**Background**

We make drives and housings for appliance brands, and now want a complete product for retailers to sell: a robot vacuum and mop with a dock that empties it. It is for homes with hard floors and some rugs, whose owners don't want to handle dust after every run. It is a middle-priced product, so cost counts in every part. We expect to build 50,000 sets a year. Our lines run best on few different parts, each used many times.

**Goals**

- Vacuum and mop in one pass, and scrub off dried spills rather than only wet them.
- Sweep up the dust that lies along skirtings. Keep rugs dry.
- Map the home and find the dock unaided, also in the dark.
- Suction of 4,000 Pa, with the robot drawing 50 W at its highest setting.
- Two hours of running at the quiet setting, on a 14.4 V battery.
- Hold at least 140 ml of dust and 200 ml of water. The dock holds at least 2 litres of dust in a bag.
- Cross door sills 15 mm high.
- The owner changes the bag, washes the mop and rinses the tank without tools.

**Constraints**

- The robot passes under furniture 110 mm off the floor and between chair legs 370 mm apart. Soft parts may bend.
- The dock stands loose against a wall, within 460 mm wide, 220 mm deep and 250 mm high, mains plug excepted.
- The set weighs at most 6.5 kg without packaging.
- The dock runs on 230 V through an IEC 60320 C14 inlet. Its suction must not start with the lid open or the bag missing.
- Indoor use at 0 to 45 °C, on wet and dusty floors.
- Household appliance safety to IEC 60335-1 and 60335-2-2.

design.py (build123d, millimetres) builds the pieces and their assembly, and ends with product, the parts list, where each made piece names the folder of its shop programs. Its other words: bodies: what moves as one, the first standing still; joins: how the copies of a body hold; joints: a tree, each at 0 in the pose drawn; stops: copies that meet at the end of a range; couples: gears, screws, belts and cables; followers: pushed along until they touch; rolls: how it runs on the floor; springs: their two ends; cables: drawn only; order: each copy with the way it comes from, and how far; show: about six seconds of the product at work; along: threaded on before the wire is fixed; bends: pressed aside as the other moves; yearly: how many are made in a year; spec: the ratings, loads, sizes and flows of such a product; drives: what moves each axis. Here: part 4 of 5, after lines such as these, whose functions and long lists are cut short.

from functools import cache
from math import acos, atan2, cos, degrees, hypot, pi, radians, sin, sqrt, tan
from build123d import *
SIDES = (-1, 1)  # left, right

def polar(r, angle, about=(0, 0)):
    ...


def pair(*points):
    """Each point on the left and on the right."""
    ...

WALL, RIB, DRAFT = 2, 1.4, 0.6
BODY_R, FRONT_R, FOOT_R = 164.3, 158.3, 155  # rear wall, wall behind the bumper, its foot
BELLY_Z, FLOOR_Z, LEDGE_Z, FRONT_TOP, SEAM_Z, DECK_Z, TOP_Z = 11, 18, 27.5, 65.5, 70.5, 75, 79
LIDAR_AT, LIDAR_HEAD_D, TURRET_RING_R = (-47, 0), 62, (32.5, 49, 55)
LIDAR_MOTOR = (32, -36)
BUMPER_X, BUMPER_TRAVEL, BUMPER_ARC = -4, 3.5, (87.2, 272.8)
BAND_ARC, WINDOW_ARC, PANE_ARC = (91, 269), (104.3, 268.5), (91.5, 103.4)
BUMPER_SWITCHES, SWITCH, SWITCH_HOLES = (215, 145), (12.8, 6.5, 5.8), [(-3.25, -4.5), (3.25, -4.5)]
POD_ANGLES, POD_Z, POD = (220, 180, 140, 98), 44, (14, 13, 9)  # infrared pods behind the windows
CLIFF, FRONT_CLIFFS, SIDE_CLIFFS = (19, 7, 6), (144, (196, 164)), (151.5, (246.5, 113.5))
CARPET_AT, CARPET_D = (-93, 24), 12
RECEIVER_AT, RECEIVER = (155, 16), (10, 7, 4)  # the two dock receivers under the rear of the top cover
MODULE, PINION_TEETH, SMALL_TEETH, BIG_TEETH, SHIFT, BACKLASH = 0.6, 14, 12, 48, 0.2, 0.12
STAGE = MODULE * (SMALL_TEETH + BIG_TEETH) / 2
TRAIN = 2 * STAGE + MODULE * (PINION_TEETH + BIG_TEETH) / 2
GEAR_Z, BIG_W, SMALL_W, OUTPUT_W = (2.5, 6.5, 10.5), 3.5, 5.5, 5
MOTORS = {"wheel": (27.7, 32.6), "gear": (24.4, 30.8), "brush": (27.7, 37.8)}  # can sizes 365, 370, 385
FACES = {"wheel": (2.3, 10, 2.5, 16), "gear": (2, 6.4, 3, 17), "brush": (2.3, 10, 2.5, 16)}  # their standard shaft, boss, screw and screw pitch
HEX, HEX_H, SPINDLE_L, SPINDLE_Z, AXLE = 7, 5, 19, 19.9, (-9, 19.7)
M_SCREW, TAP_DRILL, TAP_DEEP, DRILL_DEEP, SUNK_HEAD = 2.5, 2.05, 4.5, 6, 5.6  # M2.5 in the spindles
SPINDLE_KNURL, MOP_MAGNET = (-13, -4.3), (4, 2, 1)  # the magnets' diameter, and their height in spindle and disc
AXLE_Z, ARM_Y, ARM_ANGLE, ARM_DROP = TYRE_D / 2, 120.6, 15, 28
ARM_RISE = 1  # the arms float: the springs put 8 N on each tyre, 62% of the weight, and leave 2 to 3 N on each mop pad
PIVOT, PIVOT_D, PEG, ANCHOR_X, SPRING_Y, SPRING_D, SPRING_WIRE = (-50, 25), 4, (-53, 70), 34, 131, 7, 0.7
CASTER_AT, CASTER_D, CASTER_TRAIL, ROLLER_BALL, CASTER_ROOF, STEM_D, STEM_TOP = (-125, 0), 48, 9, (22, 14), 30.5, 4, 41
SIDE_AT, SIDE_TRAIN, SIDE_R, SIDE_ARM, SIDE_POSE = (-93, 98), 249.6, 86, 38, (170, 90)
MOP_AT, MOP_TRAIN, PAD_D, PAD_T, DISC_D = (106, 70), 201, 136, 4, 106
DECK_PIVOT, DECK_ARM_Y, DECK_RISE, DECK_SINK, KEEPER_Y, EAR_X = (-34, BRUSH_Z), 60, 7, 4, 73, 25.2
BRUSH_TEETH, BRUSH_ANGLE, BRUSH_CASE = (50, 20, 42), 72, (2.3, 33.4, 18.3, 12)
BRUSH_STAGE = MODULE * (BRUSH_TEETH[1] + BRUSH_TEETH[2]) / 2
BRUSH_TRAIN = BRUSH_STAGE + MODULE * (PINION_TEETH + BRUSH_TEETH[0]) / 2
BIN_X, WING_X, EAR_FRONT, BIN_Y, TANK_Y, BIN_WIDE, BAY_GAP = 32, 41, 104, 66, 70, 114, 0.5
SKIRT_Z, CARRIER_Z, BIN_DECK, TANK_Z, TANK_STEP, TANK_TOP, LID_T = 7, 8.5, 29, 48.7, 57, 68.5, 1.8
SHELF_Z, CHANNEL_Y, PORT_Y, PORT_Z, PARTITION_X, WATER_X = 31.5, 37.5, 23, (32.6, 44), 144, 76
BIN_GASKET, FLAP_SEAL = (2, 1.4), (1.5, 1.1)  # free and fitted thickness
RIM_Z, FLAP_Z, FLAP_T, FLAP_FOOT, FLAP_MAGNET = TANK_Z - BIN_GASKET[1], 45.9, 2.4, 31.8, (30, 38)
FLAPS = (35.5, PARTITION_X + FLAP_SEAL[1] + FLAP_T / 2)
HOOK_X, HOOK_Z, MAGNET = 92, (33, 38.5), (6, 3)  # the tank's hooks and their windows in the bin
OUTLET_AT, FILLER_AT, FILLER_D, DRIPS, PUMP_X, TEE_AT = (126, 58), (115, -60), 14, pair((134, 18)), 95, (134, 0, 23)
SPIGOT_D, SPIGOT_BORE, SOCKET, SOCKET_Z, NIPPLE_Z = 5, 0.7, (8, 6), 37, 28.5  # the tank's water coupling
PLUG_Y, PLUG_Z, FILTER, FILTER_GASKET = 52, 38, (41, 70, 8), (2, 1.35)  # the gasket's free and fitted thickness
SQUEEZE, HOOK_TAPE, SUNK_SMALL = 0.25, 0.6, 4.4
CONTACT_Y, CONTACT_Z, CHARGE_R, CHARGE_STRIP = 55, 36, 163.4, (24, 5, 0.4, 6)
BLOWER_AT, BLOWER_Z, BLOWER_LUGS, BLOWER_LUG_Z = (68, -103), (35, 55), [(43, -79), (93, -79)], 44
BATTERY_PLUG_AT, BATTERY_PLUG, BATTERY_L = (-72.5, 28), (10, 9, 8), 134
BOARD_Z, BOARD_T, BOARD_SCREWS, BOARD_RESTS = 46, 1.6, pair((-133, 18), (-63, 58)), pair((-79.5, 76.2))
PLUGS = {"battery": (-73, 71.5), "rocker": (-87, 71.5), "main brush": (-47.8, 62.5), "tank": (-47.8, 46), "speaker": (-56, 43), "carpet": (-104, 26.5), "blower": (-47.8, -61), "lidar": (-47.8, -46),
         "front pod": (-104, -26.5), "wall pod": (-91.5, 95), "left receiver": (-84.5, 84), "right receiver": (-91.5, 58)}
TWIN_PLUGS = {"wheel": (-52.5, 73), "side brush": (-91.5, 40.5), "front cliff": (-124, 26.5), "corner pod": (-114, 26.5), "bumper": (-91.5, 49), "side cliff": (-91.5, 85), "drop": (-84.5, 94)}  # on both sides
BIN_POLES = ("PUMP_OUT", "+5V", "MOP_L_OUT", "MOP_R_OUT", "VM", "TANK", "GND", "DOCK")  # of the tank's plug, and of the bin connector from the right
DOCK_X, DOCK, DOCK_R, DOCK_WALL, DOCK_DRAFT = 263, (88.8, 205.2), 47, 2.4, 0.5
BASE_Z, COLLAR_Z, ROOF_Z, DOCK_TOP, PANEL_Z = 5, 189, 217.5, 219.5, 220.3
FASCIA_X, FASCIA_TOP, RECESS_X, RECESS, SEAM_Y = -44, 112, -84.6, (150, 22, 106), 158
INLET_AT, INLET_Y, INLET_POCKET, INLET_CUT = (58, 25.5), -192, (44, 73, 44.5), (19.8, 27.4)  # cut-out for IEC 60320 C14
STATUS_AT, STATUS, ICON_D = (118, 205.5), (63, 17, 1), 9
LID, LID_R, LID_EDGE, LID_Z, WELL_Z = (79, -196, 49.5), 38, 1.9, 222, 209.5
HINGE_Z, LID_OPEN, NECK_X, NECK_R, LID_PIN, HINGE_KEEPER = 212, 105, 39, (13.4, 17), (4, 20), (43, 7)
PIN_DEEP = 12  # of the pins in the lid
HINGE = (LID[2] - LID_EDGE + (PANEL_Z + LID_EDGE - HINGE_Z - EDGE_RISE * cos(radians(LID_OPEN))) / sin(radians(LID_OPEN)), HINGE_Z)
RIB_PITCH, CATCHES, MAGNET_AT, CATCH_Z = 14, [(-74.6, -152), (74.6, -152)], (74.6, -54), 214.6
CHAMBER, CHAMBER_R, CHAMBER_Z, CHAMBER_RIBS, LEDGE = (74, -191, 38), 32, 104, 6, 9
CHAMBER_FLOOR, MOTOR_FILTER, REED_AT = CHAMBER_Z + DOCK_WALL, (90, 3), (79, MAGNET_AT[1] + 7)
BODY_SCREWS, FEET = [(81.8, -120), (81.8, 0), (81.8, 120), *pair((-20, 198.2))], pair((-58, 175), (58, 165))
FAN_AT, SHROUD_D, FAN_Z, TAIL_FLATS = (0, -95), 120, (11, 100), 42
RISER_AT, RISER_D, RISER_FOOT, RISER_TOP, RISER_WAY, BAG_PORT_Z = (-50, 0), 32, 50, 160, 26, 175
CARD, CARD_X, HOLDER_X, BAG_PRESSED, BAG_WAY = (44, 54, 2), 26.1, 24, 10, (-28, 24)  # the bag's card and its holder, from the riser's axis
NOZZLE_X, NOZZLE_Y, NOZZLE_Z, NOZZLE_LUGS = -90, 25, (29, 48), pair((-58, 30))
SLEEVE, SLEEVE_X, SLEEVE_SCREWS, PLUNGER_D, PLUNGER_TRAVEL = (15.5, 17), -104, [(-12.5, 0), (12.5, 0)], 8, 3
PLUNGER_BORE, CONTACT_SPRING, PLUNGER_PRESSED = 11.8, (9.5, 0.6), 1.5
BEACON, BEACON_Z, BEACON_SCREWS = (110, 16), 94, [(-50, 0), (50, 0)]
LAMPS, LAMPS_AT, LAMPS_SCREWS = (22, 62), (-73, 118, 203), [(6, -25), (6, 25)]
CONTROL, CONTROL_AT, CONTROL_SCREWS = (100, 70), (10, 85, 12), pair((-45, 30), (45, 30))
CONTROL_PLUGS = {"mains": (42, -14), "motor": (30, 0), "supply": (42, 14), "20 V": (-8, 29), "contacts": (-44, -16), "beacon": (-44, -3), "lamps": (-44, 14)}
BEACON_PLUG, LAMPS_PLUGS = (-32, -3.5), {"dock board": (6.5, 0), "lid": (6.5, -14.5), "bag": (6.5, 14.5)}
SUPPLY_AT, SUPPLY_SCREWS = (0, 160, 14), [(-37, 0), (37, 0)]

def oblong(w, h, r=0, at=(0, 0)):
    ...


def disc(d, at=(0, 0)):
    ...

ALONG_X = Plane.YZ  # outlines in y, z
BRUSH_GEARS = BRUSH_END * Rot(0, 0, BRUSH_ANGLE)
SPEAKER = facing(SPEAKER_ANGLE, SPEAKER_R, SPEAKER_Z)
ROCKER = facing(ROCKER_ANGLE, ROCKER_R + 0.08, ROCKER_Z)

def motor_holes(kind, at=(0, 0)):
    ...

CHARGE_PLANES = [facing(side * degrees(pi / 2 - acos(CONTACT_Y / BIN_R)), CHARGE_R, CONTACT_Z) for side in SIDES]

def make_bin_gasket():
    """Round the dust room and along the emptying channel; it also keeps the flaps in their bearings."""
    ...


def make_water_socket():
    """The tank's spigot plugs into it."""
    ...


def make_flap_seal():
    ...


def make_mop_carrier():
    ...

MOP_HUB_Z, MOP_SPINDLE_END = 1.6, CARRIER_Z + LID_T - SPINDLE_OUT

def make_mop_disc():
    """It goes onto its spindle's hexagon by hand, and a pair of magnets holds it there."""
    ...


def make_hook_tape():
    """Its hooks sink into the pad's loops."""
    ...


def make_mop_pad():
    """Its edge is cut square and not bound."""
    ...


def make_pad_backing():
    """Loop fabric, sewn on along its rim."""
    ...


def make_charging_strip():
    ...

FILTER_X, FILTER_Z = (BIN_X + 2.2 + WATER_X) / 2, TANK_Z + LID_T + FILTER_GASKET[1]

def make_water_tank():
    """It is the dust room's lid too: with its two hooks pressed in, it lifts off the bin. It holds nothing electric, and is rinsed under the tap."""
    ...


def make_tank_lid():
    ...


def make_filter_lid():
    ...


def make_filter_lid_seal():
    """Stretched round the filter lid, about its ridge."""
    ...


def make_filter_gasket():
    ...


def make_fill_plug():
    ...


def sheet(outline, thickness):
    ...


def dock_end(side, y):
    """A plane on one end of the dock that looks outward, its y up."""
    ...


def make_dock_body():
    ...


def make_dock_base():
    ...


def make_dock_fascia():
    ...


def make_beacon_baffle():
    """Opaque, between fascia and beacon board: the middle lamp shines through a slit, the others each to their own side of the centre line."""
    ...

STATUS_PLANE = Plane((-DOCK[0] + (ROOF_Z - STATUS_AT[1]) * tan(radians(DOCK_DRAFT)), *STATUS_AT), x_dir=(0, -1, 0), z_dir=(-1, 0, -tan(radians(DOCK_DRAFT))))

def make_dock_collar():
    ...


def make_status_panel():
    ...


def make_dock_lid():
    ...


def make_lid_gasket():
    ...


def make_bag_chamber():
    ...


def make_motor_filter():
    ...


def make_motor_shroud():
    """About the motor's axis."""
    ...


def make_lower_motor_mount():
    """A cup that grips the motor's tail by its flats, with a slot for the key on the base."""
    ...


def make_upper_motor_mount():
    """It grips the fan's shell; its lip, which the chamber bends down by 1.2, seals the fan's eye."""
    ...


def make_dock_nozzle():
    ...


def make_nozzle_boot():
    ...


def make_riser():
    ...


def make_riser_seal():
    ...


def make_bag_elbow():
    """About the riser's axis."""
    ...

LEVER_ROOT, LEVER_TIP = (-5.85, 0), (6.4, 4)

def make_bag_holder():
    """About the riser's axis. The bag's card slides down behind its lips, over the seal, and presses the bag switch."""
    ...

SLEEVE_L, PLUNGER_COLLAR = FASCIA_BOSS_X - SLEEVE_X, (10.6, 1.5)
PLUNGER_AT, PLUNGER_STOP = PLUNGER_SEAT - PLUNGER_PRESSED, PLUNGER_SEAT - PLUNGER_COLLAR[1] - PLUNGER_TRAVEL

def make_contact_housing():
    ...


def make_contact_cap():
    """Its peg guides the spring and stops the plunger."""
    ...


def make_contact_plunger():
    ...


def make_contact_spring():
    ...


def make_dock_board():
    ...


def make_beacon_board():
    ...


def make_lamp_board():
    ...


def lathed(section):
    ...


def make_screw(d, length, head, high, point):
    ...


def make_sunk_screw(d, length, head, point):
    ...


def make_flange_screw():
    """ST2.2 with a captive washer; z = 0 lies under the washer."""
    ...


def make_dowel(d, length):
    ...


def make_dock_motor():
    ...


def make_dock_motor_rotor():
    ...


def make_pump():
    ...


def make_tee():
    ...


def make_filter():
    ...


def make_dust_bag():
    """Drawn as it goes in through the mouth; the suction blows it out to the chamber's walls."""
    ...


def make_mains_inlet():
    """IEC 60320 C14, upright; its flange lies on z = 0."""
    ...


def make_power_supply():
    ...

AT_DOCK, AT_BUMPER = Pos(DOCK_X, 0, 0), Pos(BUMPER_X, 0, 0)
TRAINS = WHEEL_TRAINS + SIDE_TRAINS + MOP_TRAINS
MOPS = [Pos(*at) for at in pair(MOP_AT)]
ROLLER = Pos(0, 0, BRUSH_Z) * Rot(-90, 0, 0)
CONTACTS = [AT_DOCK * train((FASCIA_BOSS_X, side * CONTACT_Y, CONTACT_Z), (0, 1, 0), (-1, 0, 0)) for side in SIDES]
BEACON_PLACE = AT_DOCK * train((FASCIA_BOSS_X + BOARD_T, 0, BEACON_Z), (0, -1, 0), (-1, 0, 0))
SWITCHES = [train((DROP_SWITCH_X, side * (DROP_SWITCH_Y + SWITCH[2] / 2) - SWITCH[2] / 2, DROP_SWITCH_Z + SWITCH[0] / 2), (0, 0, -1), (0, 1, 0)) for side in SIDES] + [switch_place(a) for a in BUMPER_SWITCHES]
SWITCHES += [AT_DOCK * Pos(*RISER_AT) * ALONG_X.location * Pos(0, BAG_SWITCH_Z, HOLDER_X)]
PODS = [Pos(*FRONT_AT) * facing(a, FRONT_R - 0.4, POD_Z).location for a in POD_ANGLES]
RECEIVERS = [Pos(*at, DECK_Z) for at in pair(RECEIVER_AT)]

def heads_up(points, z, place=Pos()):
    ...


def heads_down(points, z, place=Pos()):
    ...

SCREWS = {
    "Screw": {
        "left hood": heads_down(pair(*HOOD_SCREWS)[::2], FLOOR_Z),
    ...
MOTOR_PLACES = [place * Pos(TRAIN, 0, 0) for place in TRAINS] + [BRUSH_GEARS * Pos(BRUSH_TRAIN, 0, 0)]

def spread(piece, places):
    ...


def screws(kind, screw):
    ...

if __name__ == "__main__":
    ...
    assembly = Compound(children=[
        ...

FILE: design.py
        ALONG_X.location * Pos(0, sum(PORT_Z) / 2, FLAPS[1] - FLAP_T / 2 - FLAP_SEAL[0]) * make_flap_seal(),  # Flap seal-1
        *spread(sheet(disc(MAGNET[0]), MAGNET[1]), [ALONG_X.location * Pos(s * FLAP_MAGNET[0], FLAP_MAGNET[1], x) for x in (FLAPS[1] + 1 - FLAP_T / 2, PARTITION_X - WALL - MAGNET[1]) for s in SIDES]),  # Flap magnet
        Pos(0, 0, RIM_Z) * make_bin_gasket(),  # Bin gasket-1
        Pos(*OUTLET_AT, SOCKET_Z) * make_water_socket(),  # Water socket-1
        *spread(make_charging_strip(), [plane.location for plane in CHARGE_PLANES]),  # Charging strip
        make_water_tank(),  # Water tank-1
        make_tank_lid(),  # Tank lid-1
        Pos(FILTER_X, 0, TANK_Z + LID_T) * make_filter_gasket(),  # Filter gasket-1
        Pos(FILTER_X, 0, FILTER_Z) * make_filter(),  # Fine filter-1
        make_filter_lid(),  # Filter lid-1
        Pos(0, 0, TANK_TOP + LID_T / 2) * make_filter_lid_seal(),  # Filter lid seal-1
        Pos(*FILLER_AT, TANK_TOP) * make_fill_plug(),  # Fill plug-1
        make_mop_carrier(),  # Mop carrier-1
        Pos(PUMP_X, 0, CARRIER_Z + LID_T) * make_pump(),  # Water pump-1
        Pos(*TEE_AT) * make_tee(),  # Water tee-1
        *spread(make_mop_disc(), MOPS),  # Mop disc
        *spread(sheet(disc(MOP_MAGNET[0]), MOP_MAGNET[1]), heads_up(pair(MOP_AT), MOP_SPINDLE_END)),  # Spindle magnet
        *spread(sheet(disc(MOP_MAGNET[0]), MOP_MAGNET[2]), heads_down(pair(MOP_AT), MOP_SPINDLE_END)),  # Disc magnet
        *spread(make_hook_tape(), heads_down(pair(MOP_AT), PAD_T)),  # Hook tape
        *spread(make_pad_backing(), heads_down(pair(MOP_AT), PAD_T)),  # Pad backing
        *spread(make_mop_pad(), MOPS),  # Mop pad
        # dock
        AT_DOCK * make_dock_base(),  # Dock base-1
        AT_DOCK * make_dock_body(),  # Dock body-1
        AT_DOCK * make_dock_fascia(),  # Dock fascia-1
        AT_DOCK * make_dock_collar(),  # Dock collar-1
        AT_DOCK * STATUS_PLANE.location * Pos(0, 0, -STATUS[2]) * make_status_panel(),  # Status panel-1
        AT_DOCK * make_dock_lid(),  # Dock lid-1
        *spread(make_dowel(*LID_PIN), [AT_DOCK * Pos(s * (NECK_X - PIN_DEEP), *HINGE) * Rot(0, s * 90, 0) for s in SIDES]),  # Lid pin
        *spread(sheet(disc(MAGNET[0]), MAGNET[1]), heads_up([*CATCHES, MAGNET_AT], CATCH_Z + 0.4, AT_DOCK) + heads_up(CATCHES, CATCH_Z - 3, AT_DOCK)),  # Lid magnet
        AT_DOCK * Pos(*REED_AT, WELL_Z - WALL - 4) * sheet(oblong(4, 18), 4),  # Lid reed switch-1
        AT_DOCK * Pos(0, 0, WELL_Z) * make_lid_gasket(),  # Lid gasket-1
        AT_DOCK * make_bag_chamber(),  # Bag chamber-1
        AT_DOCK * Pos(*FAN_AT, CHAMBER_FLOOR + CHAMBER_RIBS) * make_motor_filter(),  # Motor filter-1
        AT_DOCK * make_dust_bag(),  # Dust bag-1

        AT_DOCK * Pos(*FAN_AT) * make_dock_motor(),  # Dock motor-1
        AT_DOCK * Pos(*FAN_AT) * make_dock_motor_rotor(),  # Dock motor rotor-1
        AT_DOCK * Pos(*FAN_AT) * make_motor_shroud(),  # Motor shroud-1
        AT_DOCK * Pos(*FAN_AT, BASE_Z) * make_lower_motor_mount(),  # Lower motor mount-1
        AT_DOCK * Pos(*FAN_AT, FAN_Z[1]) * make_upper_motor_mount(),  # Upper motor mount-1
        AT_DOCK * make_dock_nozzle(),  # Dock nozzle-1
        AT_DOCK * make_nozzle_boot(),  # Nozzle boot-1
        *spread(make_riser_seal(), [AT_DOCK * Pos(*RISER_AT) * at for at in (Pos(0, 0, NOZZLE_Z[1]), ALONG_X.location * Pos(0, BAG_PORT_Z, HOLDER_X))]),  # Riser seal
        AT_DOCK * Pos(*RISER_AT, RISER_FOOT) * make_riser(),  # Riser-1
        AT_DOCK * Pos(*RISER_AT) * make_bag_elbow(),  # Bag elbow-1
        AT_DOCK * Pos(*RISER_AT) * make_bag_holder(),  # Bag holder-1
        *spread(make_contact_housing(), CONTACTS),  # Contact housing
        *spread(make_contact_cap(), CONTACTS),  # Contact cap
        *spread(make_contact_plunger(), [at * Pos(0, 0, PLUNGER_AT) for at in CONTACTS]),  # Contact plunger
        *spread(make_contact_spring(), [at * Pos(0, 0, -WALL) for at in CONTACTS]),  # Contact spring
        AT_DOCK * dock_end(-1, -INLET_Y).location * Pos(*INLET_AT) * make_mains_inlet(),  # Mains inlet-1
        AT_DOCK * Pos(*SUPPLY_AT) * make_power_supply(),  # Power supply-1
        AT_DOCK * Pos(*CONTROL_AT) * make_dock_board(),  # Dock board-1
        AT_DOCK * ALONG_X.location * Pos(0, BEACON_Z, RECESS_X + DOCK_WALL) * make_beacon_baffle(),  # Beacon baffle-1
        BEACON_PLACE * make_beacon_board(),  # Beacon board-1
        AT_DOCK * Pos(*LAMPS_AT) * make_lamp_board(),  # Lamp board-1
        *spread(lathed([(0, -3), (5.05, -3), (6, 0), (0, 0)]), heads_up([*FEET, FAN_AT], BASE_Z - WALL, AT_DOCK)),  # Foot
        # screws
        *screws("Screw", make_screw(2.9, 9.5, 5.5, 2.4, (0.6, 2.32))),  # Screw
        *screws("Short screw", make_screw(2.9, 8, 5.5, 2.4, (0.6, 2.32))),  # Short screw
        *screws("Small screw", make_screw(2.2, 9.5, 4.2, 1.83, (0.4, 1.76))),  # Small screw
        *screws("Motor screw", make_screw(M_SCREW, 5, 5, 2.1, (1.9, 0.3))),  # Motor screw
        *screws("Gear motor screw", make_screw(3, 5, 5.6, 2.4, (2.3, 0.36))),  # Gear motor screw
        *screws("Hub screw", make_sunk_screw(M_SCREW, 5, SUNK_HEAD, (2, 0.25))),  # Hub screw
        *screws("Sunk screw", make_sunk_screw(2.2, 9.5, SUNK_SMALL, (0.4, 1.76))),  # Sunk screw
        *screws("Flange screw", make_flange_screw()),  # Flange screw
    ])


# ======== The product
UP, DOWN, FRONT, BACK, LEFT, RIGHT = [0, 0, 1], [0, 0, -1], [-1, 0, 0], [1, 0, 0], [0, -1, 0], [0, 1, 0]
WHITE, GREY, DARK, BLACK, NATURAL = "white plastic", "#b4b6b8 plastic", "#1c1c1e plastic", "black plastic", "#ece6d4 plastic"
ACETAL = "acetal (POM)"
MADE = {
    ("ABS", WHITE): ["Chassis", "Battery door", "Top cover", "Turret cap", "Bumper", "Left bumper strip", "Right bumper strip", "Caster fork", "Bin", "Water tank", "Tank lid", "Filter lid",
                     "Dock lid"],
    ("ABS V0", WHITE): ["Dock base", "Dock body", "Dock collar", "Bag chamber"],  # they enclose the mains parts
    ("ABS", GREY): ["Left wheel hood", "Right wheel hood", "Wheel hub", "Mop carrier", "Flap", "Contact housing", "Contact cap", "Dock nozzle", "Riser", "Bag elbow", "Bag holder"],
    ("ABS", "#74777b plastic"): ["Mop disc"],
    ("ABS", BLACK): ["Brush hood", "Brush guard", "Roller tube", "Roller plug", "Air duct", "Duct lid", "Beacon baffle"],
    (ACETAL, GREY): ["Left wheel arm", "Right wheel arm"],
    (ACETAL, BLACK): ["Gear case", "Gear cover", "Brush gear cover"],  # acetal bears the pressed bushes and their oil
    ("PA6-GF30", BLACK): ["Brush gear case"],  # it carries the hottest motor
    ("PP V0", BLACK): ["Motor shroud"],
    ("PC", DARK): ["Bumper window", "Wall sensor window", "Status panel"],
    ("PC V0", DARK): ["Dock fascia"],  # it borders on the mains space
    (ACETAL, NATURAL): ["Cluster gear", "Brush cluster gear", "Idler cap"],
    ("PA6", NATURAL): ["Pinion", "Gear motor pinion", "Output gear", "Brush output gear"],
    ("PA6", BLACK): ["Caster wheel", "Side brush hub"],
    ("TPE", "#9a9c9e rubber"): ["Tyre"],
    ("silicone", "#dcdcdc rubber"): ["Button", "Fill plug", "Filter lid seal", "Water socket"],
    ("silicone", "#77797b rubber"): ["Inlet bellows", "Nozzle boot"],
    ("rubber EPDM", "black rubber"): ["Lower motor mount", "Upper motor mount", "Scraper blade"],
    ("foam", "#303030 foam"): ["Duct seal", "Blower seal", "Blower pad", "Filter gasket", "Bin gasket", "Flap seal", "Lid gasket", "Riser seal", "Motor filter"],
    ("foam", "white foam"): ["Glass tape"],
    ("fabric", "#4e5258 fabric"): ["Mop pad", "Pad backing"],
    ("fabric", "black fabric"): ["Hook tape"],
    ("aluminium 5052-H32", "aluminium"): ["Cap disc"],
    ("galvanised steel DX51D", "zinc steel"): ["Pivot keeper"],
    ("stainless spring steel 301", "stainless steel"): ["Bumper leaf spring"],
    ("spring steel", "steel"): ["Wheel spring"],
    ("stainless steel 304", "stainless steel"): ["Contact spring", "Wheel axle", "Spindle", "Mop spindle", "Caster stem"],
    ("brass C260", "nickel"): ["Charging strip", "Contact plunger"],
    ("FR4", "green"): ["Main board", "Dock board", "Beacon board", "Lamp board"],
}


def bought(name, finish, material, grams, **more):
    return {"bought": name, "finish": finish, "material": material, "grams": grams, **more}


def motor_unit(piece, kind, name, grams):
    d = FACES[kind][2]
    tapped = [{"male": False, "d": d, "pitch": {2.5: 0.45, 3: 0.5}[d], "from": [x, y, 0], "to": [x, y, -3.7]} for x, y in motor_holes(kind)]
    return {piece: bought(name, "zinc steel", "steel", grams[0], threads=tapped), f"{piece} rotor": bought(name, "steel", "steel", grams[1])}


def tapping(name, z0, z1):
    return bought(name, "zinc steel", "steel", 0.3, threads=[{"male": True, "d": 2.2, "pitch": -0.8, "from": [0, 0, z0], "to": [0, 0, z1]}])


LIDAR = "360 degree triangulation lidar 5 V 2 W, with belt drive motor and index encoder"
BLOWER = "brushless fan motor 14.4 V 30 W, 4000 Pa, in its volute, with driver and speed signal"
DOCK_MOTOR = "vacuum motor 230 V 800 W with thermal cut-out"
MICRO = "lever micro switch 30 V 0.1 A"
PIECES = {name: {"folder": name.lower().replace(" ", "_"), "material": material, "finish": finish} for (material, finish), names in MADE.items() for name in names}
PIECES["Bumper leaf spring"]["flexible"] = True
PIECES["Spindle"]["threads"] = [{"male": False, "d": M_SCREW, "pitch": 0.45, "from": [0, 0, HEX_H], "to": [0, 0, HEX_H - TAP_DEEP]}]
PIECES |= {
    "Glass top": bought("toughened glass 310 x 1.5, back-printed", "#f4f4f4 paint", "glass", 242),
    "Battery": bought("lithium-ion pack 4S1P 18650, 14.4 V 3.2 Ah, with protection board and thermistor", "blue plastic", "lithium-ion cells", 200),
    "Lidar base": bought(LIDAR, BLACK, "ABS", 105), "Lidar head": bought(LIDAR, GREY, "ABS", 60, inside=BLACK),
    **motor_unit("Wheel motor", "wheel", "DC motor 365, 14.4 V 4 W, 5000 rpm, 7 mN m, with knurled shaft, Hall encoder and suppression capacitors", (38, 17)),
    **motor_unit("Gear motor", "gear", "DC motor 370, 14.4 V 3 W, 8500 rpm, 3 mN m, with knurled shaft and suppression capacitors", (33, 14)),
    **motor_unit("Brush motor", "brush", "DC motor 385, 14.4 V 12 W, 10000 rpm, 11 mN m, with knurled shaft and suppression capacitors", (48, 22)),
    "Blower": bought(BLOWER, WHITE, "PC", 85), "Blower impeller": bought(BLOWER, BLACK, "PC", 20),
    "Dock motor": bought(DOCK_MOTOR, "zinc steel", "steel", 680), "Dock motor rotor": bought(DOCK_MOTOR, "aluminium", "steel", 340),
    "Micro switch": bought(MICRO, BLACK, "PA6", 0.6), "Switch lever": bought(MICRO, "stainless steel", "stainless spring steel 301", 0.1),
    "Infrared sensor": bought("infrared proximity and dock receiver pod 3.3 V", BLACK, "PC", 2),
    "Dock receiver": bought("infrared receiver 38 kHz 3.3 V in a hood", BLACK, "PC", 0.5),
    "Cliff sensor": bought("infrared cliff sensor pod 3.3 V", WHITE, "PC", 1.5, inside=BLACK),
    "Carpet sensor": bought("ultrasonic carpet sensor module 300 kHz 5 V", "aluminium", "aluminium", 3),
    "Power rocker": bought("snap-in rocker switch 6 A", GREY, "PA6", 3),
    "Speaker": bought("speaker 24 mm 8 ohm 1 W", BLACK, "steel", 6),
    "Bin connector": bought("sprung 8-pole connector half, 2 A", BLACK, "PA6", 2),
    "Battery connector": bought("sprung 3-pole battery connector, 7 A", BLACK, "PA6", 1.5),
    "Light pipe": bought("light pipe rod 2 x 29", "clear", "acrylic", 0.1),
    "Water pump": bought("diaphragm water pump 5 V 1 W", WHITE, "ABS", 18),
    "Water tee": bought("barbed tee for 2 x 3 tube", "clear", "PC", 0.3),
    "Fine filter": bought("pleated H12 filter with mesh prefilter, 70 x 41", "#f0f0e8 paper", "paper", 7),
    "Dust bag": bought("nonwoven dust bag 3 l with self-closing card", "#f4f4f0 fabric", "fabric", 25),
    "Side brush tuft": bought("nylon bristle tuft", BLACK, "PA6", 0.6, flexible=True),
    "Bristle row": bought("nylon bristle strip", "#303032 plastic", "PA6", 2, flexible=True),
    "Mains inlet": bought("IEC 60320 C14 snap-in inlet 250 V 10 A", "#77797b plastic", "PA6", 12),
    "Power supply": bought("potted power supply 230 V to 20 V 1.2 A, fused, current-limited", BLACK, "PBT-GF30", 110),
    "Lid reed switch": bought("reed switch, potted", BLACK, "ABS", 0.6),
    "Lid magnet": {"bought": "MAGNET 6x3"}, "Flap magnet": {"bought": "MAGNET 6x3"}, "Spindle magnet": {"bought": "MAGNET 4x2"}, "Disc magnet": {"bought": "MAGNET 4x1"}, "Foot": {"bought": "FOOT 12x3"},
    "Bush": bought("sintered bronze bush ISO 2795 5 x 8 x 4, oiled", "bronze", "sintered bronze", 0.8), "Tip bush": bought("sintered bronze bush ISO 2795 4 x 8 x 4, oiled", "bronze", "sintered bronze", 1),
    "Bearing outer ring": {"bought": "BEARING 685"}, "Bearing inner ring": {"bought": "BEARING 685"},
    **{pin: bought(f"grooved pin {size}, grooved at the pressed end", "steel", "steel", grams)
       for pin, size, grams in (("Arm pin", "4 x 45", 4.4), ("Caster pin", "3 x 24", 1.3), ("Roller pin", "4 x 20", 2), ("Lid pin", "4 x 20", 2))},
    "Gear pin": {"bought": "ISO2338 2x16"}, "Brush gear pin": {"bought": "ISO2338 2x12"},
    "Screw": {"bought": "TAPPING 2.9x9.5"}, "Short screw": {"bought": "TAPPING 2.9x8"}, "Small screw": {"bought": "TAPPING 2.2x9.5"},
    "Sunk screw": tapping("countersunk tapping screw ISO 7050 ST2.2 x 9.5", -1.1, -9.5), "Flange screw": tapping("washer-head tapping screw ST2.2 x 9.5, washer 9", 0, -8.7),
    "Motor screw": {"bought": "ISO7045 M2.5x5"}, "Gear motor screw": {"bought": "ISO7045 M3x5"}, "Hub screw": {"bought": "ISO10642 M2.5x5"},  # with a locking patch; a hub's hexagon, not its screw, carries the torque
}


def one(*pieces):
    return [f"{piece}-1" for piece in pieces]


def copies(piece, *numbers):
    return [f"{piece}-{n}" for n in numbers]


def screw_group(group):
    """The names of a group's screws, and the way that they come from."""
    for kind, groups in SCREWS.items():
        if group in groups:
            first = sum(len(places) for places in list(groups.values())[:list(groups).index(group)])
            return copies(kind, *range(first + 1, first + 1 + len(groups[group]))), axis_of(groups[group][0])


def screwed(*groups):
    return [name for group in groups for name in screw_group(group)[0]]


def axis_of(place, sign=1):
    return [round(sign * v, 6) for v in place.z_axis.direction]


def point(place, *at):
    return [round(v, 3) for v in (place * Pos(*at)).position]


def put(names, way=None, travel=30):
    return {"put": [names] if isinstance(names, str) else names, **({"from": way, "travel": travel} if way else {})}


def drive_in(group, travel=14):
    return put(*screw_group(group), travel)


def group(name, *steps):
    return {"group": name, "steps": list(steps)}


def hinge(name, on, at, axis, **more):
    return {"name": name, "type": "hinge", "on": on, "moves": name, "at": list(at), "axis": axis, **more}


def slide(name, on, at, axis, span, **more):
    return {"name": name, "type": "slide", "on": on, "moves": name, "at": list(at), "axis": axis, "range": span, **more}


def stop(joint, at, *between):
    return {"joint": joint, "at": at, "between": list(between)}


def mesh(follows, drive, ratio, *between):
    return {"follows": follows, "drive": drive, "ratio": -ratio, "between": list(between)}


def joined(how, host, *names):
    return [[name, host, how] for name in names]


BODIES = {"robot": one("Chassis")}
JOINTS, JOINS, COUPLES, STOPS, SPRINGS, DRIVES, FOLLOWERS, BOXES = ([] for _ in range(8))
HANDS = ("Left", "Right")

# wheel arms
for n, (hand, side) in enumerate(zip(HANDS, SIDES), 1):
    arm, hood, name = *one(f"{hand} wheel arm", f"{hand} wheel hood"), f"{hand.lower()} arm"
    JOINTS += [hinge(name, "robot", (PIVOT[0], side * ARM_Y, PIVOT[1]), RIGHT, range=[-ARM_RISE, ARM_DROP], lifted=True)]
    STOPS += [stop(name, -ARM_RISE, arm, hood), stop(name, ARM_DROP, arm, hood)]
    SPRINGS += [{"copy": f"Wheel spring-{n}", "from": [name, [PEG[0] + 2, side * SPRING_Y, PEG[1]]], "to": ["robot", [ANCHOR_X - 2, side * SPRING_Y, PEG[1]]]}]
    JOINS += joined("press", hood, f"Arm pin-{n}") + joined("glue", hood, f"Micro switch-{n}")

# levers of the wheel-drop, bumper and bag switches
for n, (place, what, presser) in enumerate(zip(SWITCHES, ("left drop", "right drop", "left bumper", "right bumper", "bag"), (*copies("Wheel motor", 1, 2), "Bumper-1", "Bumper-1", "Dust bag-1")), 1):
    on, pressed = ("dock", BAG_PRESSED) if what == "bag" else ("robot", 0)
    BODIES[f"{what} switch"] = [f"Switch lever-{n}"]
    JOINTS += [hinge(f"{what} switch", on, point(place, *LEVER_ROOT, SWITCH[2] / 2), axis_of(place, -1), range=[-pressed, 13 - pressed])]
    FOLLOWERS += [{"joint": f"{what} switch", "between": [f"Switch lever-{n}", presser], "toward": -1}]

# the six three-stage trains: name, what carries it, rated and peak torque, degrees a second
AXES = [("left wheel", "left arm", 0.25, 0.7, 510), ("right wheel", "right arm", 0.25, 0.7, 510), ("left side brush", "robot", 0.05, 0.25, 930), ("right side brush", "robot", 0.05, 0.25, 930),
        ("left mop", "robot", 0.11, 0.25, 900), ("right mop", "robot", 0.11, 0.25, 900)]
for k, ((name, carrier, rated, peak, speed), place) in enumerate(zip(AXES, TRAINS), 1):
    out, back, wheel = axis_of(place), axis_of(place, -1), k < 3
    case = f"{HANDS[k - 1]} wheel arm-1" if wheel else f"Gear case-{k - 2}"
    can, rotor = (f"Wheel motor-{k}", f"Wheel motor rotor-{k}") if wheel else (f"Gear motor-{k - 2}", f"Gear motor rotor-{k - 2}")
    shaft = f"Wheel axle-{k}" if wheel else f"Spindle-{k - 2}" if k < 5 else f"Mop spindle-{k - 4}"
    cover, last = f"Gear cover-{k}", f"Output gear-{k}"
    bush, pinion = (f"Tip bush-{k}", f"Pinion-{k}") if wheel else (f"Bush-{k - 2}", f"Gear motor pinion-{k - 2}")
    (first, second), pins = copies("Cluster gear", 2 * k - 1, 2 * k), copies("Gear pin", 2 * k - 1, 2 * k)
    if wheel:
        seat, tool = [f"Bearing outer ring-{k}", f"Bearing inner ring-{k}"], [f"Wheel hub-{k}", f"Tyre-{k}"]
        BODIES[carrier] = [case, cover, can, bush, seat[0], *pins, *screwed(f"motor {k}", f"cover {k}")]
        JOINS += joined("press", shaft, seat[1], tool[0]) + joined("press", *tool)
        closing = [put(last, out), put(f"@{name} cover", out)]
        lid = group(f"{name} cover", put(cover), put(bush, back))
    else:
        seat = [f"Tip bush-{k}"]
        if k < 5:
            tool = [f"Side brush hub-{k - 2}", *copies("Side brush tuft", 3 * k - 8, 3 * k - 7, 3 * k - 6)]
            JOINS += joined("glue", *tool)
            tool += screwed(f"hub {k}")
        else:  # the disc pulls off its spindle with 2.5 N; the pad's loops cling to the tape's hooks, and it peels off for washing
            tool = plate, tape, loops, mop, upper, lower = [f"{piece}-{k - 4}" for piece in ("Mop disc", "Hook tape", "Pad backing", "Mop pad", "Spindle magnet", "Disc magnet")]
            JOINS += joined("glue", plate, tape, lower) + joined("glue", shaft, upper) + joined("magnet", upper, lower) + joined("linked", tape, loops) + joined("sew", loops, mop)
        closing = [put(f"@{name} cover", out)]
        lid = group(f"{name} cover", put(cover), put(bush, back), put(shaft, out), put(last, back))
    BODIES |= {name: [shaft, last, *tool, *seat[1:]], f"{name} second gear": [second], f"{name} first gear": [first], f"{name} rotor": [rotor, pinion]}
    JOINTS += [hinge(name + part, carrier, point(place, x, 0, z), out) for part, x, z in (("", 0, GEAR_Z[2]), (" second gear", STAGE, GEAR_Z[1]), (" first gear", 2 * STAGE, GEAR_Z[0]), (" rotor", TRAIN, 0))]
    COUPLES += [mesh(f"{name} second gear", name, BIG_TEETH / SMALL_TEETH, second, last), mesh(f"{name} first gear", f"{name} second gear", BIG_TEETH / SMALL_TEETH, first, second),
                mesh(f"{name} rotor", f"{name} first gear", BIG_TEETH / PINION_TEETH, pinion, first)]
    JOINS += joined("press", case, seat[0], *pins) + joined("press", cover, bush) + joined("press", shaft, last) + joined("press", rotor, pinion)
    DRIVES += [{"joint": name, "by": [can, rotor], "rated": rated, "peak": peak, "speed": speed, "brake": False}]
    BOXES += [[lid, group(f"{name} drive", put(case), put(seat, out), *([put(shaft, out, 40)] if wheel else []), put([can, rotor], back), put(pinion, out), drive_in(f"motor {k}", 20),
                          put(pins, out), put(first, out), put(second, out), *closing, drive_in(f"cover {k}"), *([put(tool[0], back), put(tool[1], back)] if wheel else []))]]

ROLLER_PARTS = [*one("Roller tube", "Roller pin"), *copies("Roller plug", 1, 2), *copies("Bristle row", 1, 2, 3, 4)]
DOCK_PARTS = [*one("Dock base", "Dock body", "Dock fascia", "Dock collar", "Status panel", "Lid reed switch", "Lid gasket", "Bag chamber", "Motor filter", "Dust bag", "Dock motor", "Motor shroud", "Lower motor mount",
                   "Upper motor mount", "Dock nozzle", "Nozzle boot", "Riser", "Bag elbow", "Bag holder", "Mains inlet", "Power supply", "Dock board", "Beacon baffle", "Beacon board", "Lamp board"), "Micro switch-5",
              *(f"{piece}-{n}" for piece in ("Contact housing", "Contact cap", "Contact spring", "Riser seal") for n in (1, 2)), *copies("Foot", 1, 2, 3, 4, 5), *copies("Pivot keeper", 3, 4), *copies("Lid magnet", 4, 5),
              *screwed(*(name for groups in SCREWS.values() for name in groups if name.startswith("dock")))]
BODIES |= {
    "bumper": [*one("Bumper", "Bumper window", "Wall sensor window", "Left bumper strip", "Right bumper strip"), *screwed("strips")],
    "lidar": one("Lidar head"), "blower": one("Blower impeller"),
    "caster swivel": one("Caster fork", "Caster pin", "Caster stem"), "caster wheel": one("Caster wheel"),
    "brush deck": [*one("Brush hood", "Brush gear case", "Brush gear cover", "Brush motor", "Brush gear pin", "Idler cap", "Brush guard", "Scraper blade"), "Bush-5", "Tip bush-7", *screwed("brush case", "motor 7", "cover 7")],
    "main brush": [*ROLLER_PARTS, "Spindle-3", "Brush output gear-1"], "main brush gear": one("Brush cluster gear"), "main brush rotor": ["Brush motor rotor-1", "Pinion-3"],
    "inlet flap": ["Flap-1"], "emptying flap": ["Flap-2", "Flap seal-1", *copies("Flap magnet", 1, 2)],
    "dock": DOCK_PARTS, "dock lid": ["Dock lid-1", *copies("Lid magnet", 1, 2, 3), *copies("Lid pin", 1, 2)], "dock motor": one("Dock motor rotor"),
    "left contact": ["Contact plunger-1"], "right contact": ["Contact plunger-2"],
}
JOINTS += [
    slide("bumper", "robot", (-FRONT_R, 0, LEDGE_Z), BACK, [0, BUMPER_TRAVEL]),
    hinge("lidar", "robot", (*LIDAR_AT, DECK_Z), UP), hinge("blower", "robot", (*BLOWER_AT, BLOWER_Z[0] + 5), UP),
    hinge("caster swivel", "robot", (*CASTER_AT, CASTER_ROOF + 5), UP), hinge("caster wheel", "caster swivel", (CASTER_AT[0], -CASTER_TRAIL, ROLLER_BALL[0] / 2), BACK),
    # The floor carries the deck, drawn with its bristles just touching; it hangs on its lugs only when the robot is lifted.
    hinge("brush deck", "robot", (DECK_PIVOT[0], 0, DECK_PIVOT[1]), LEFT, range=[-DECK_SINK, DECK_RISE], holds_by="load", lifted=True),
    *(hinge("main brush" + part, "brush deck", point(BRUSH_GEARS, x, 0, 0), RIGHT) for part, x in (("", 0), (" gear", BRUSH_STAGE), (" rotor", BRUSH_TRAIN))),
    # The dirt behind it shuts the inlet flap. Two pairs of magnets hold the emptying flap on its seal with 1.3 N, until the dock draws 25 mbar.
    *(hinge(name, "robot", (x, 0, FLAP_Z), LEFT, range=[0, opens], holds_by="load") for name, x, opens in zip(("inlet flap", "emptying flap"), FLAPS, (60, 52))),
    slide("dock", "robot", (DOCK_X, 0, 0), BACK, [0, 400], loose=True),
    # Shut, two pairs of magnets keep the lid on its gasket; open, it leans past upright.
    hinge("dock lid", "dock", (DOCK_X, *HINGE), FRONT, range=[0, LID_OPEN], holds_by="hand"),
    hinge("dock motor", "dock", point(AT_DOCK, *FAN_AT, sum(FAN_Z) / 2), UP),
]
for n, (hand, place) in enumerate(zip(HANDS, CONTACTS), 1):
    name, plunger = f"{hand.lower()} contact", f"Contact plunger-{n}"
    JOINTS += [slide(name, "dock", point(place, 0, 0, PLUNGER_AT), BACK, [-PLUNGER_PRESSED, PLUNGER_TRAVEL - PLUNGER_PRESSED])]
    STOPS += [stop(name, -PLUNGER_PRESSED, plunger, f"Contact housing-{n}"), stop(name, PLUNGER_TRAVEL - PLUNGER_PRESSED, plunger, f"Contact cap-{n}")]
    FOLLOWERS += [{"joint": name, "between": [plunger, f"Charging strip-{n}"], "toward": -1}]
    SPRINGS += [{"copy": f"Contact spring-{n}", "from": ["dock", point(place, 0, 0, -WALL)], "to": [name, point(place, 0, 0, PLUNGER_AT - PLUNGER_COLLAR[1])]}]
STOPS += [
    stop("bumper", 0, *one("Right bumper strip", "Chassis")), stop("bumper", BUMPER_TRAVEL, *one("Right bumper strip", "Chassis")),
    stop("brush deck", -DECK_SINK, *one("Brush hood", "Chassis")), stop("brush deck", DECK_RISE, *one("Brush hood", "Air duct")),
    stop("inlet flap", 0, "Flap-1", "Bin-1"), stop("emptying flap", 0, "Flap seal-1", "Bin-1"),
    stop("dock lid", 0, *one("Dock lid", "Dock collar")), stop("dock lid", LID_OPEN, *one("Dock lid", "Dock collar")),
]
COUPLES += [mesh("main brush gear", "main brush", BRUSH_TEETH[2] / BRUSH_TEETH[1], *one("Brush cluster gear", "Brush output gear")),
            mesh("main brush rotor", "main brush gear", BRUSH_TEETH[0] / PINION_TEETH, "Pinion-3", "Brush cluster gear-1")]
DRIVES += [
    {"joint": "main brush", "by": one("Brush motor", "Brush motor rotor"), "rated": 0.06, "peak": 0.25, "speed": 7800, "brake": False},
    {"joint": "lidar", "by": one("Lidar base", "Lidar head"), "rated": 0.005, "peak": 0.01, "speed": 1800, "brake": False},
    {"joint": "blower", "by": one("Blower", "Blower impeller"), "rated": 0.012, "peak": 0.02, "speed": 108000, "brake": False},
    {"joint": "dock motor", "by": one("Dock motor", "Dock motor rotor"), "rated": 0.17, "peak": 0.4, "speed": 180000, "brake": False},
]
BENDS = [one("Bumper leaf spring", "Bumper"), one("Inlet bellows", "Brush hood"), one("Inlet bellows", "Bin"), one("Nozzle boot", "Bin"), one("Upper motor mount", "Bag chamber")]
JOINS += [
    *joined("glue", "Chassis-1", *copies("Infrared sensor", 1, 2, 3, 4), *copies("Cliff sensor", 1, 2, 3, 4), *one("Carpet sensor", "Speaker", "Battery connector", "Bin connector", "Blower pad")),
    *joined("snap", *one("Chassis", "Power rocker")),
    *joined("glue", *one("Glass tape", "Top cover", "Glass top")), *joined("press", *one("Top cover", "Button")),
    *joined("glue", "Top cover-1", "Light pipe-1", *copies("Micro switch", 3, 4), *copies("Dock receiver", 1, 2)), *joined("glue", *one("Turret cap", "Cap disc")),
    *joined("glue", *one("Bumper", "Bumper window", "Wall sensor window")), *joined("press", *one("Caster fork", "Caster pin", "Caster stem")),
    *joined("press", "Brush gear case-1", "Bush-5", "Brush gear pin-1"), *joined("press", "Brush gear cover-1", "Tip bush-7"), *joined("press", "Spindle-3", "Brush output gear-1"), *joined("press", "Brush motor rotor-1", "Pinion-3"),
    *joined("glue", "Roller tube-1", *copies("Roller plug", 1, 2), *copies("Bristle row", 1, 2, 3, 4)), *joined("press", *one("Roller plug", "Roller pin")),
    *joined("snap", *one("Brush hood", "Brush guard")), *joined("glue", *one("Brush guard", "Scraper blade")),
    # All welds are ultrasonic.
    *joined("weld", *one("Air duct", "Duct lid")), *joined("glue", *one("Air duct", "Duct seal", "Blower seal")),
    *joined("weld", *one("Water tank", "Tank lid")), *joined("snap", *one("Bin", "Water tank")), *joined("glue", *one("Water tank", "Filter gasket")),
    *joined("snap", *one("Top cover", "Tank lid")),  # the user presses this latch down and draws the tank out to the rear
    *joined("press", *one("Tank lid", "Filter lid seal", "Fill plug")), *joined("press", *one("Filter lid", "Filter lid seal")),
    *joined("glue", "Bin-1", *copies("Charging strip", 1, 2), "Bin connector-2", "Bin gasket-1", *copies("Flap magnet", 3, 4)), *joined("press", *one("Bin", "Water socket")),
    *joined("glue", "Flap-2", "Flap seal-1", *copies("Flap magnet", 1, 2)), *joined("glue", *one("Mop carrier", "Water pump", "Water tee")),
    *joined("glue", "Dock base-1", *copies("Foot", 1, 2, 3, 4, 5)), *joined("snap", *one("Dock body", "Mains inlet")), *joined("press", *one("Dock nozzle", "Nozzle boot")),
    *joined("weld", *one("Dock collar", "Bag chamber")), *joined("glue", *one("Dock collar", "Status panel", "Lid reed switch", "Lid gasket"), *copies("Lid magnet", 4, 5)),
    *joined("glue", "Dock lid-1", *copies("Lid magnet", 1, 2, 3)), *joined("press", "Dock lid-1", *copies("Lid pin", 1, 2)),
    *joined("glue", *one("Dock nozzle", "Riser seal")), *joined("glue", *one("Riser", "Bag chamber", "Bag elbow")),
    *joined("glue", "Bag holder-1", "Bag elbow-1", "Riser seal-2", "Micro switch-5"), *joined("rests", *one("Bag holder", "Dust bag")), *joined("rests", *one("Bag chamber", "Motor filter")),
    *joined("press", *one("Dock motor", "Lower motor mount", "Upper motor mount")),
]


def wheel_module(n):
    hand, side = HANDS[n - 1], SIDES[n - 1]
    name = f"{hand.lower()} wheel"
    return [*BOXES[n - 1], group(f"{name} module", put(f"{hand} wheel hood-1"), put([f"Micro switch-{n}", f"Switch lever-{n}"], UP), put(f"@{name} drive", FRONT, 110), put(f"Arm pin-{n}", [0, side, 0], 50), put(f"Wheel spring-{n}", UP)),
            put(f"@{name} module", UP, 80), drive_in(f"{hand.lower()} hood")]


def side_brush(n):
    tufts = [put(f"Side brush tuft-{3 * n - 2 + k}", [*polar(1, SIDE_POSE[n - 1] + 120 * k), 0], 10) for k in range(3)]
    return [group(f"side brush {n}", put(f"Side brush hub-{n}"), *tufts), put(f"@side brush {n}", DOWN), drive_in(f"hub {n + 2}")]


ORDER = [
    put("Chassis-1"),
    group("caster", put("Caster fork-1"), put("Caster wheel-1", DOWN), put("Caster pin-1", FRONT, 40)), put("@caster", DOWN), put("Caster stem-1", UP),
    put([*copies("Cliff sensor", 1, 2, 3, 4), "Carpet sensor-1"], DOWN, 15), put(copies("Infrared sensor", 1, 2, 3, 4), UP),
    put("Power rocker-1", axis_of(ROCKER.location)), put(one("Speaker", "Battery connector"), UP),
    *BOXES[2], *BOXES[3], put("@left side brush drive", UP, 70), put("@right side brush drive", UP, 70), drive_in("side drives"),
    group("roller", put("Roller tube-1"), put("Roller plug-1", LEFT), put("Roller plug-2", RIGHT), put("Roller pin-1", LEFT),
          *(put(f"Bristle row-{k + 1}", [round(v, 6) for v in (ROLLER * Rot(0, 0, 90 * k + 30)).x_axis.direction]) for k in range(4)), put("Idler cap-1", LEFT)),
    group("brush cover", put("Brush gear cover-1"), put("Tip bush-7", LEFT)),
    group("brush drive", put("Brush gear case-1"), put("Bush-5", LEFT), put(one("Brush motor", "Brush motor rotor"), LEFT), put("Pinion-3", RIGHT), drive_in("motor 7"), put("Spindle-3", LEFT),
          put("Brush gear pin-1", RIGHT), put("Brush cluster gear-1", RIGHT), put("Brush output gear-1", RIGHT), put("@brush cover", RIGHT), drive_in("cover 7")),
    group("deck", put("Brush hood-1"), put("@roller", DOWN, 45), put("@brush drive", RIGHT, 50), drive_in("brush case"), put("Inlet bellows-1", BACK)),
    put("@deck", UP, 80), put(copies("Pivot keeper", 1, 2), UP, 60), drive_in("keepers", 60), put("Bin connector-1", UP),
    *wheel_module(1), *wheel_module(2),
    put("Blower pad-1", UP, 40), put(one("Blower", "Blower impeller"), UP, 40), drive_in("blower", 40),
    group("duct", put("Air duct-1"), put("Duct lid-1", UP), put("Duct seal-1", BACK), put("Blower seal-1", DOWN)), put("@duct", UP), drive_in("duct", 25),
    put("Main board-1", UP, 40), drive_in("board", 35),
    group("top", put("Top cover-1"), put(one("Button", "Light pipe"), DOWN), put(["Micro switch-3", "Switch lever-3"], DOWN), put(["Micro switch-4", "Switch lever-4"], DOWN), put(copies("Dock receiver", 1, 2), DOWN),
          put("Bumper leaf spring-1", DOWN), drive_in("leaf"), put("Glass tape-1", UP), put("Glass top-1", UP), put("Turret cap-1", UP), drive_in("turret", 25), put("Cap disc-1", UP), put(one("Lidar base", "Lidar head"), DOWN, 40), drive_in("lidar")),
    put("@top", UP, 50), drive_in("top", 60),
    group("bumper", put("Bumper-1"), put("Bumper window-1", FRONT), put("Wall sensor window-1", [*polar(1, sum(PANE_ARC) / 2), 0])), put("@bumper", FRONT, 180),
    put("Left bumper strip-1", DOWN), put("Right bumper strip-1", DOWN), drive_in("strips"), drive_in("pegs"),
    put("Battery-1", DOWN), put("Battery door-1", DOWN), drive_in("door"), group("guard", put("Brush guard-1"), put("Scraper blade-1", FRONT, 10)), put("@guard", DOWN), *side_brush(1), *side_brush(2),
    *BOXES[4], *BOXES[5],
    group("carrier", put("Mop carrier-1"), put("@left mop drive", UP), put("@right mop drive", UP), drive_in("mop drives"), put(one("Water pump", "Water tee"), UP)),
    group("filter lid", put("Filter lid-1"), put("Filter lid seal-1", UP)),
    group("tank", put("Water tank-1"), put("Filter gasket-1", UP), put("Tank lid-1", UP), put(one("Fine filter", "Fill plug"), UP), put("@filter lid", UP)),
    group("emptying flap", put("Flap-2"), put("Flap seal-1", FRONT), put(copies("Flap magnet", 1, 2), BACK)),
    *(group(f"pad {n}", put(f"Mop pad-{n}"), put(f"Pad backing-{n}", UP)) for n in (1, 2)),
    *(group(f"mop {n}", put(f"Mop disc-{n}"), put(f"Disc magnet-{n}", UP), put(f"Hook tape-{n}", DOWN), put(f"@pad {n}", DOWN)) for n in (1, 2)),
    # The bin is wired and plumbed from above while it is open; the tank clips on last.
    group("mop module", put("Bin-1"), *(put(f"Charging strip-{n}", axis_of(plane.location)) for n, plane in enumerate(CHARGE_PLANES, 1)), put([*copies("Flap magnet", 3, 4), "Bin connector-2", "Water socket-1"], UP),
          put("Flap-1", UP), put("@emptying flap", UP), put("Bin gasket-1", UP), put("@carrier", DOWN, 60), drive_in("carrier"), put("@tank", UP),
          put(copies("Spindle magnet", 1, 2), DOWN), put("@mop 1", DOWN), put("@mop 2", DOWN)),
    put("@mop module", BACK, 140),
    group("fascia", put("Dock fascia-1"), put(copies("Contact housing", 1, 2), BACK, 40), put(copies("Contact plunger", 1, 2), BACK, 45), put(copies("Contact spring", 1, 2), BACK), put(copies("Contact cap", 1, 2), BACK),
          drive_in("dock contacts"), put("Beacon baffle-1", BACK), put("Beacon board-1", BACK), drive_in("dock beacon")),
    group("shell", put("Dock body-1"), put("Mains inlet-1", LEFT, 40)),
    group("lid", put("Dock lid-1"), put(copies("Lid magnet", 1, 2, 3), DOWN)),
    group("riser", put("Riser-1"), put("Bag elbow-1", UP), put("Bag holder-1", BACK), put("Riser seal-2", BACK), put(["Micro switch-5", "Switch lever-5"], BACK)),

    group("head", put("Bag chamber-1"), put("@riser", UP, 180), put("Dock collar-1", UP, 40), put("Status panel-1", FRONT), put(["Lid gasket-1", *copies("Lid magnet", 4, 5)], UP),
          put(one("Lamp board", "Lid reed switch"), DOWN, 120), drive_in("dock lamps"), put("Motor filter-1", UP, 120), put("Dust bag-1", UP, 120),
          {"put": ["@lid"], "turn": {"at": [DOCK_X, *HINGE], "axis": FRONT, "angle": LID_OPEN - 5}, "path": [[0, -14, 0], [0, 0, 40]]},
          *({"put": [f"Lid pin-{n}"], "path": [[side * 18, 0, 0], [0, 0, -50]]} for n, side in enumerate(SIDES, 1)), put(copies("Pivot keeper", 3, 4), DOWN), drive_in("dock hinge")),
    group("dock", put("Dock base-1"), put(copies("Foot", 1, 2, 3, 4, 5), DOWN), put("Dock nozzle-1", UP), drive_in("dock nozzle", 30), put("@fascia", FRONT, 60), drive_in("dock fascia"),
          put(one("Dock board", "Power supply"), UP), drive_in("dock board"), drive_in("dock supply", 30), put("Nozzle boot-1", FRONT), put("Riser seal-1", UP),
          put("Lower motor mount-1", UP), put(one("Dock motor", "Dock motor rotor"), UP, 100), put("Upper motor mount-1", UP), put("Motor shroud-1", UP, 110),
          put("@shell", UP, 120), drive_in("dock body"), put("@head", UP, 150), drive_in("dock chamber", 105)),
    put("@dock", BACK, 40),
]


def cleaning(turns, **more):
    """Brushes, mops, lidar and blower after so many turns of the side brushes."""
    angle = 360 * turns
    return {"left side brush": angle, "right side brush": -angle, "left mop": angle, "right mop": -angle, "main brush": -3 * angle, "lidar": 2 * angle, "blower": 4 * angle, **more}


# ======== Cables and water tubes
HEADERS = {"PH": (2, 6), "XH": (2.5, 7), "VH": (3.96, 11), "mains": (7.62, 15)}  # pitch, height
RED, BLUE, BROWN, EARTH, SILICONE = "red plastic", "blue plastic", "brown plastic", "green plastic", "clear"
BEND = 3.6  # radius, in diameters


def end(place, at, way, body="robot"):
    """A terminal: its body, its point, and the way that the cable leaves it."""
    origin = (place * Pos(*at)).position
    return body, origin, ((place * Pos(*at) * Pos(*way)).position - origin).normalized()


def header(series, at, pin=0, turn=90, board=Pos(0, 0, BOARD_Z), body="robot"):
    """pin: pitches from the middle of the plug."""
    pitch, high = HEADERS[series]
    return end(board * Pos(*at) * Rot(0, 0, turn), (pin * pitch, 0, BOARD_T + high), UP, body)


def dock_header(series, name, pin=0, turn=90):
    return header(series, CONTROL_PLUGS[name], pin, turn, AT_DOCK * Pos(*CONTROL_AT), "dock")


def in_dock(at, way, body="dock"):
    return end(AT_DOCK, at, way, body)


def motor_tab(k, pole, way, kind="gear", body="robot"):
    return end(MOTOR_PLACES[k], (1.2 * way[0], 8 * pole + 0.25 * way[1], -MOTORS[kind][1] - 1.5), way, body)


def pod(k, at=(0, POD[1] / 2, -POD[2]), way=DOWN):
    return end(PODS[k], at, way)


def receiver(k):
    return end(RECEIVERS[k], (-RECEIVER[0] / 2, 0, -RECEIVER[2] / 2), FRONT)


def switch_tail(k, body="robot"):
    return end(SWITCHES[k], (0, -SWITCH[1], SWITCH[2] / 2), LEFT, body)


def lamp_header(name):
    return end(AT_DOCK * Pos(*LAMPS_AT) * Pos(*LAMPS_PLUGS[name]), (3.8, 0, BOARD_T + 2.4), BACK, "dock")


def cliff(r, angle, z):
    return end(Pos(*polar(r, angle), z), (0, 0, CLIFF[2] + WALL), UP)


def battery_pin(pin):
    return end(Pos(BATTERY_PLUG_AT[0], BATTERY_L / 2, BATTERY_PLUG_AT[1]), (3 * pin, BATTERY_PLUG[1], BATTERY_PLUG[2] / 2), RIGHT)


def bin_pin(*poles, back=0):
    """A pole of the bin connector, or the middle of two."""
    pin = (len(BIN_POLES) - 1) / 2 - sum(map(BIN_POLES.index, poles)) / len(poles)
    return end(Pos(BIN_X + 4.4, PLUG_Y, TANK_Z - 0.3), (back, 2 * pin, 0), UP)


def strip_tab(k, side):
    return end(CHARGE_PLANES[k].location, (side * (CHARGE_STRIP[0] - CHARGE_STRIP[2]) / 2, 0, -CHARGE_STRIP[2] - CHARGE_STRIP[3] + 0.4), DOWN)


def cable(d, finish, start, route, finish_at):
    """route: the straight length out of the first terminal, the corners on the way, and the straight length into the last."""
    (home, a, out), (last, b, back) = start, finish_at
    origin = Vector(DOCK_X * (home == "dock"), 0, 0)
    corners = [a, a + out * route[0], *(origin + p for p in route[1:-1]), b + back * route[-1], b]
    corners = [p for p, before in zip(corners, [b, *corners]) if (p - before).length > 0.01]
    through = [(home, a, out)]
    for before, corner, after in zip(corners, corners[1:], corners[2:]):
        u, v = (corner - before).normalized(), (after - corner).normalized()
        reach = BEND * d * tan(radians(u.get_angle(v)) / 2)
        through += [(home, corner - u * reach, u), (home, corner + v * reach, v)]
    if last != home:  # the last bend is free to flex
        through[-2:] = [(last, *through[-1][1:])]
    through += [(last, b, -back)]
    return {"d": d, "finish": finish, "through": [[body, [round(c, 2) for c in at], [round(c, 3) for c in way]] for body, at, way in through]}


def twin(lead, across=RIGHT, pitch=0):
    """A red and a black wire side by side, in the room of one cable; pitch: of the two poles that they start from."""
    wires, across, heading = ([], []), Vector(across), Vector(lead["through"][0][2])
    for body, at, way in lead["through"]:
        turn = heading.cross(Vector(way))
        if turn.length > 0.01:
            across = across.rotate(Axis((0, 0, 0), turn), heading.get_angle(Vector(way)))
        heading = Vector(way)
        for wire, side in zip(wires, SIDES):
            apart = pitch if pitch and not wire else lead["d"] / 2
            wire.append([body, [round(c, 2) for c in Vector(at) + across * side * apart / 2], way])
    return [{"d": lead["d"] / 2, "finish": finish, "through": wire} for finish, wire in zip((RED, BLACK), wires)]


def both_sides(*rights):
    flip = lambda v: [v[0], -v[1], v[2]]
    return [{**right, "through": [[body.replace("right", "left"), flip(at), flip(way)] for body, at, way in right["through"]]} for right in rights] + list(rights)


CABLES = [
    # robot
    cable(2, RED, header("VH", PLUGS["battery"], -1, 0), [9, (-76, 88, 67), 12], battery_pin(-1)),  # battery
    cable(2, BLACK, header("VH", PLUGS["battery"], 0, 0), [9, (-73, 88, 67), 12], battery_pin(0)),  # battery
    cable(1.2, GREY, header("VH", PLUGS["battery"], 1, 0), [8, (-70, 84, 66), 8], battery_pin(1)),  # its thermistor
    *both_sides(cable(1.2, RED, header("PH", TWIN_PLUGS["wheel"], -2, 0), [16, (-61, 80, 71), 11], end(MOTOR_PLACES[1], (6, 8.6, -MOTORS["wheel"][1] - 3), RIGHT, "right arm"))),  # wheel motors
    *both_sides(cable(1.2, BLACK, header("PH", TWIN_PLUGS["wheel"], -1, 0), [17, (-56, 80, 72), 12], end(MOTOR_PLACES[1], (2, 10.3, -MOTORS["wheel"][1] - 3), RIGHT, "right arm"))),  # wheel motors
    *both_sides(cable(1.6, GREY, header("PH", TWIN_PLUGS["wheel"], 1, 0), [13, (-43, 80, 68), 6], end(MOTOR_PLACES[1], (-3.5, 9.9, -MOTORS["wheel"][1] - 3), RIGHT, "right arm"))),  # their encoders
    *both_sides(cable(1.3, RED, header("XH", TWIN_PLUGS["side brush"], -0.5), [16, 8], motor_tab(3, -1, LEFT))),  # side brush motors
    *both_sides(cable(1.3, BLACK, header("XH", TWIN_PLUGS["side brush"], 0.5), [18, (-103, 52, 72), 8], motor_tab(3, 1, LEFT))),  # side brush motors
    cable(1.5, GREY, header("PH", PLUGS["front pod"], 0, 0), [12, (-128, -22, 62), 12], pod(1)),  # front pod
    *both_sides(cable(1.5, GREY, header("PH", TWIN_PLUGS["corner pod"], 0, 0), [10, (-134, 38, 63), (-128, 58, 58), (-104, 72, 52), 14], pod(2))),  # corner infrared pods
    *both_sides(cable(1.5, GREY, header("PH", TWIN_PLUGS["front cliff"], 0, 0), [7, (-138, 40, 59), 14], cliff(FRONT_CLIFFS[0], FRONT_CLIFFS[1][1], FLOOR_Z))),  # front cliff sensors
    *both_sides(cable(1.5, GREY, header("PH", TWIN_PLUGS["side cliff"]), [8, (-100, 108, 60), (-82, 127, 58), (-80, 128, 28), 7], cliff(SIDE_CLIFFS[0], SIDE_CLIFFS[1][1], FLOOR_Z - CLIFF[2]))),  # side cliff sensors
    *both_sides(*twin(cable(2, BLACK, header("PH", TWIN_PLUGS["bumper"]), [14, (-77, 90, 60), (-89, 120, 62), (-108, 98, 64), (-100, 78, 68), 10], switch_tail(3)))),  # bumper switches
    *both_sides(*twin(cable(2, BLACK, header("PH", TWIN_PLUGS["drop"]), [14, (-45, 93, 69), 14], end(SWITCHES[1], (-SWITCH[0] / 2, -SWITCH[1] / 2, SWITCH[2] / 2), FRONT)))),  # wheel-drop switches
    cable(1.5, GREY, header("PH", PLUGS["wall pod"]), [10, (-67, 139, 62), (-40, 144, 68), 11], pod(3, (0, POD[1], -6.5), RIGHT)),  # wall sensor
    cable(1.5, GREY, header("PH", PLUGS["left receiver"]), [14, (-36, 103, 66), (20, 92, 73), (100, 45, 73), 14], receiver(0)),  # left dock receiver
    cable(1.5, GREY, header("PH", PLUGS["right receiver"]), [20, (-64, 102, 73), (42, 96, 70), (104, 50, 73), 14], receiver(1)),  # right dock receiver
    cable(1.6, GREY, header("XH", PLUGS["carpet"]), [6, (-100, 38, 60), (-98, 36, 42), 15], end(Pos(*CARPET_AT, FLOOR_Z), (0, 0, 9), UP)),  # carpet sensor
    cable(1.8, RED, header("VH", PLUGS["rocker"], -0.5, 0), [3, (-80, 77, 72), (18, 101, 73), (53, 99, 60), (62, 112, 37), 7], end(ROCKER.location, (0, 3, -14), DOWN)),  # rocker
    cable(1.8, RED, header("VH", PLUGS["rocker"], 0.5, 0), [12, (-82, 99, 70), (20, 91, 68), (46, 105, 62), (70, 117, 36), 5], end(ROCKER.location, (0, -3, -14), DOWN)),  # rocker
    *twin(cable(2, BLACK, header("PH", PLUGS["speaker"]), [12, (-36, 70, 66), (-34, 92, 66), (20, 98, 68), (44, 99, 69), (44, 125, 60), 10], end(SPEAKER.location, (0, 0, -5.6), DOWN))),  # speaker
    cable(1.5, RED, header("XH", PLUGS["main brush"], -0.5), [8, (-39, 52, 64), (-33, 20, 46), 10], motor_tab(6, -1, FRONT, "brush", "brush deck")),  # main brush motor
    cable(1.5, BLACK, header("XH", PLUGS["main brush"], 0.5), [10, (-31, 54, 62), (-30, 28, 55), 8], motor_tab(6, 1, LEFT, "brush", "brush deck")),  # main brush motor
    cable(3, BLACK, header("PH", PLUGS["tank"]), [12, (-17, 24, 63), (6, 27, 52), (11, 51, 65), 8], end(Pos(BIN_X - 3.5, PLUG_Y, TANK_Z - 0.3), (0, 0, 0), UP)),  # bin connector
    *twin(cable(3.2, BLACK, header("XH", PLUGS["blower"], -1), [14, (-25, -74, 65), (5, -83, 48), 12], end(Pos(*BLOWER_AT) * Rot(0, 0, 160), (29.3, 0, BLOWER_Z[0] + 4), BACK))),  # blower
    cable(1.6, GREY, header("XH", PLUGS["blower"], 1), [10, (-25, -69, 62), (10, -77, 46), 12], end(Pos(*BLOWER_AT) * Rot(0, 0, 153), (29.3, 0, BLOWER_Z[0] + 4), BACK)),  # its PWM and speed signal
    *twin(cable(2.4, BLACK, header("PH", PLUGS["lidar"], -1), [9, (-73, -53, 62), (-99, -73, 71), (-70, -97, 72), (-40, -83, 70), 13], end(Pos(*LIDAR_AT, 67) * Pos(*LIDAR_MOTOR), (0, -14, 0), LEFT))),  # lidar
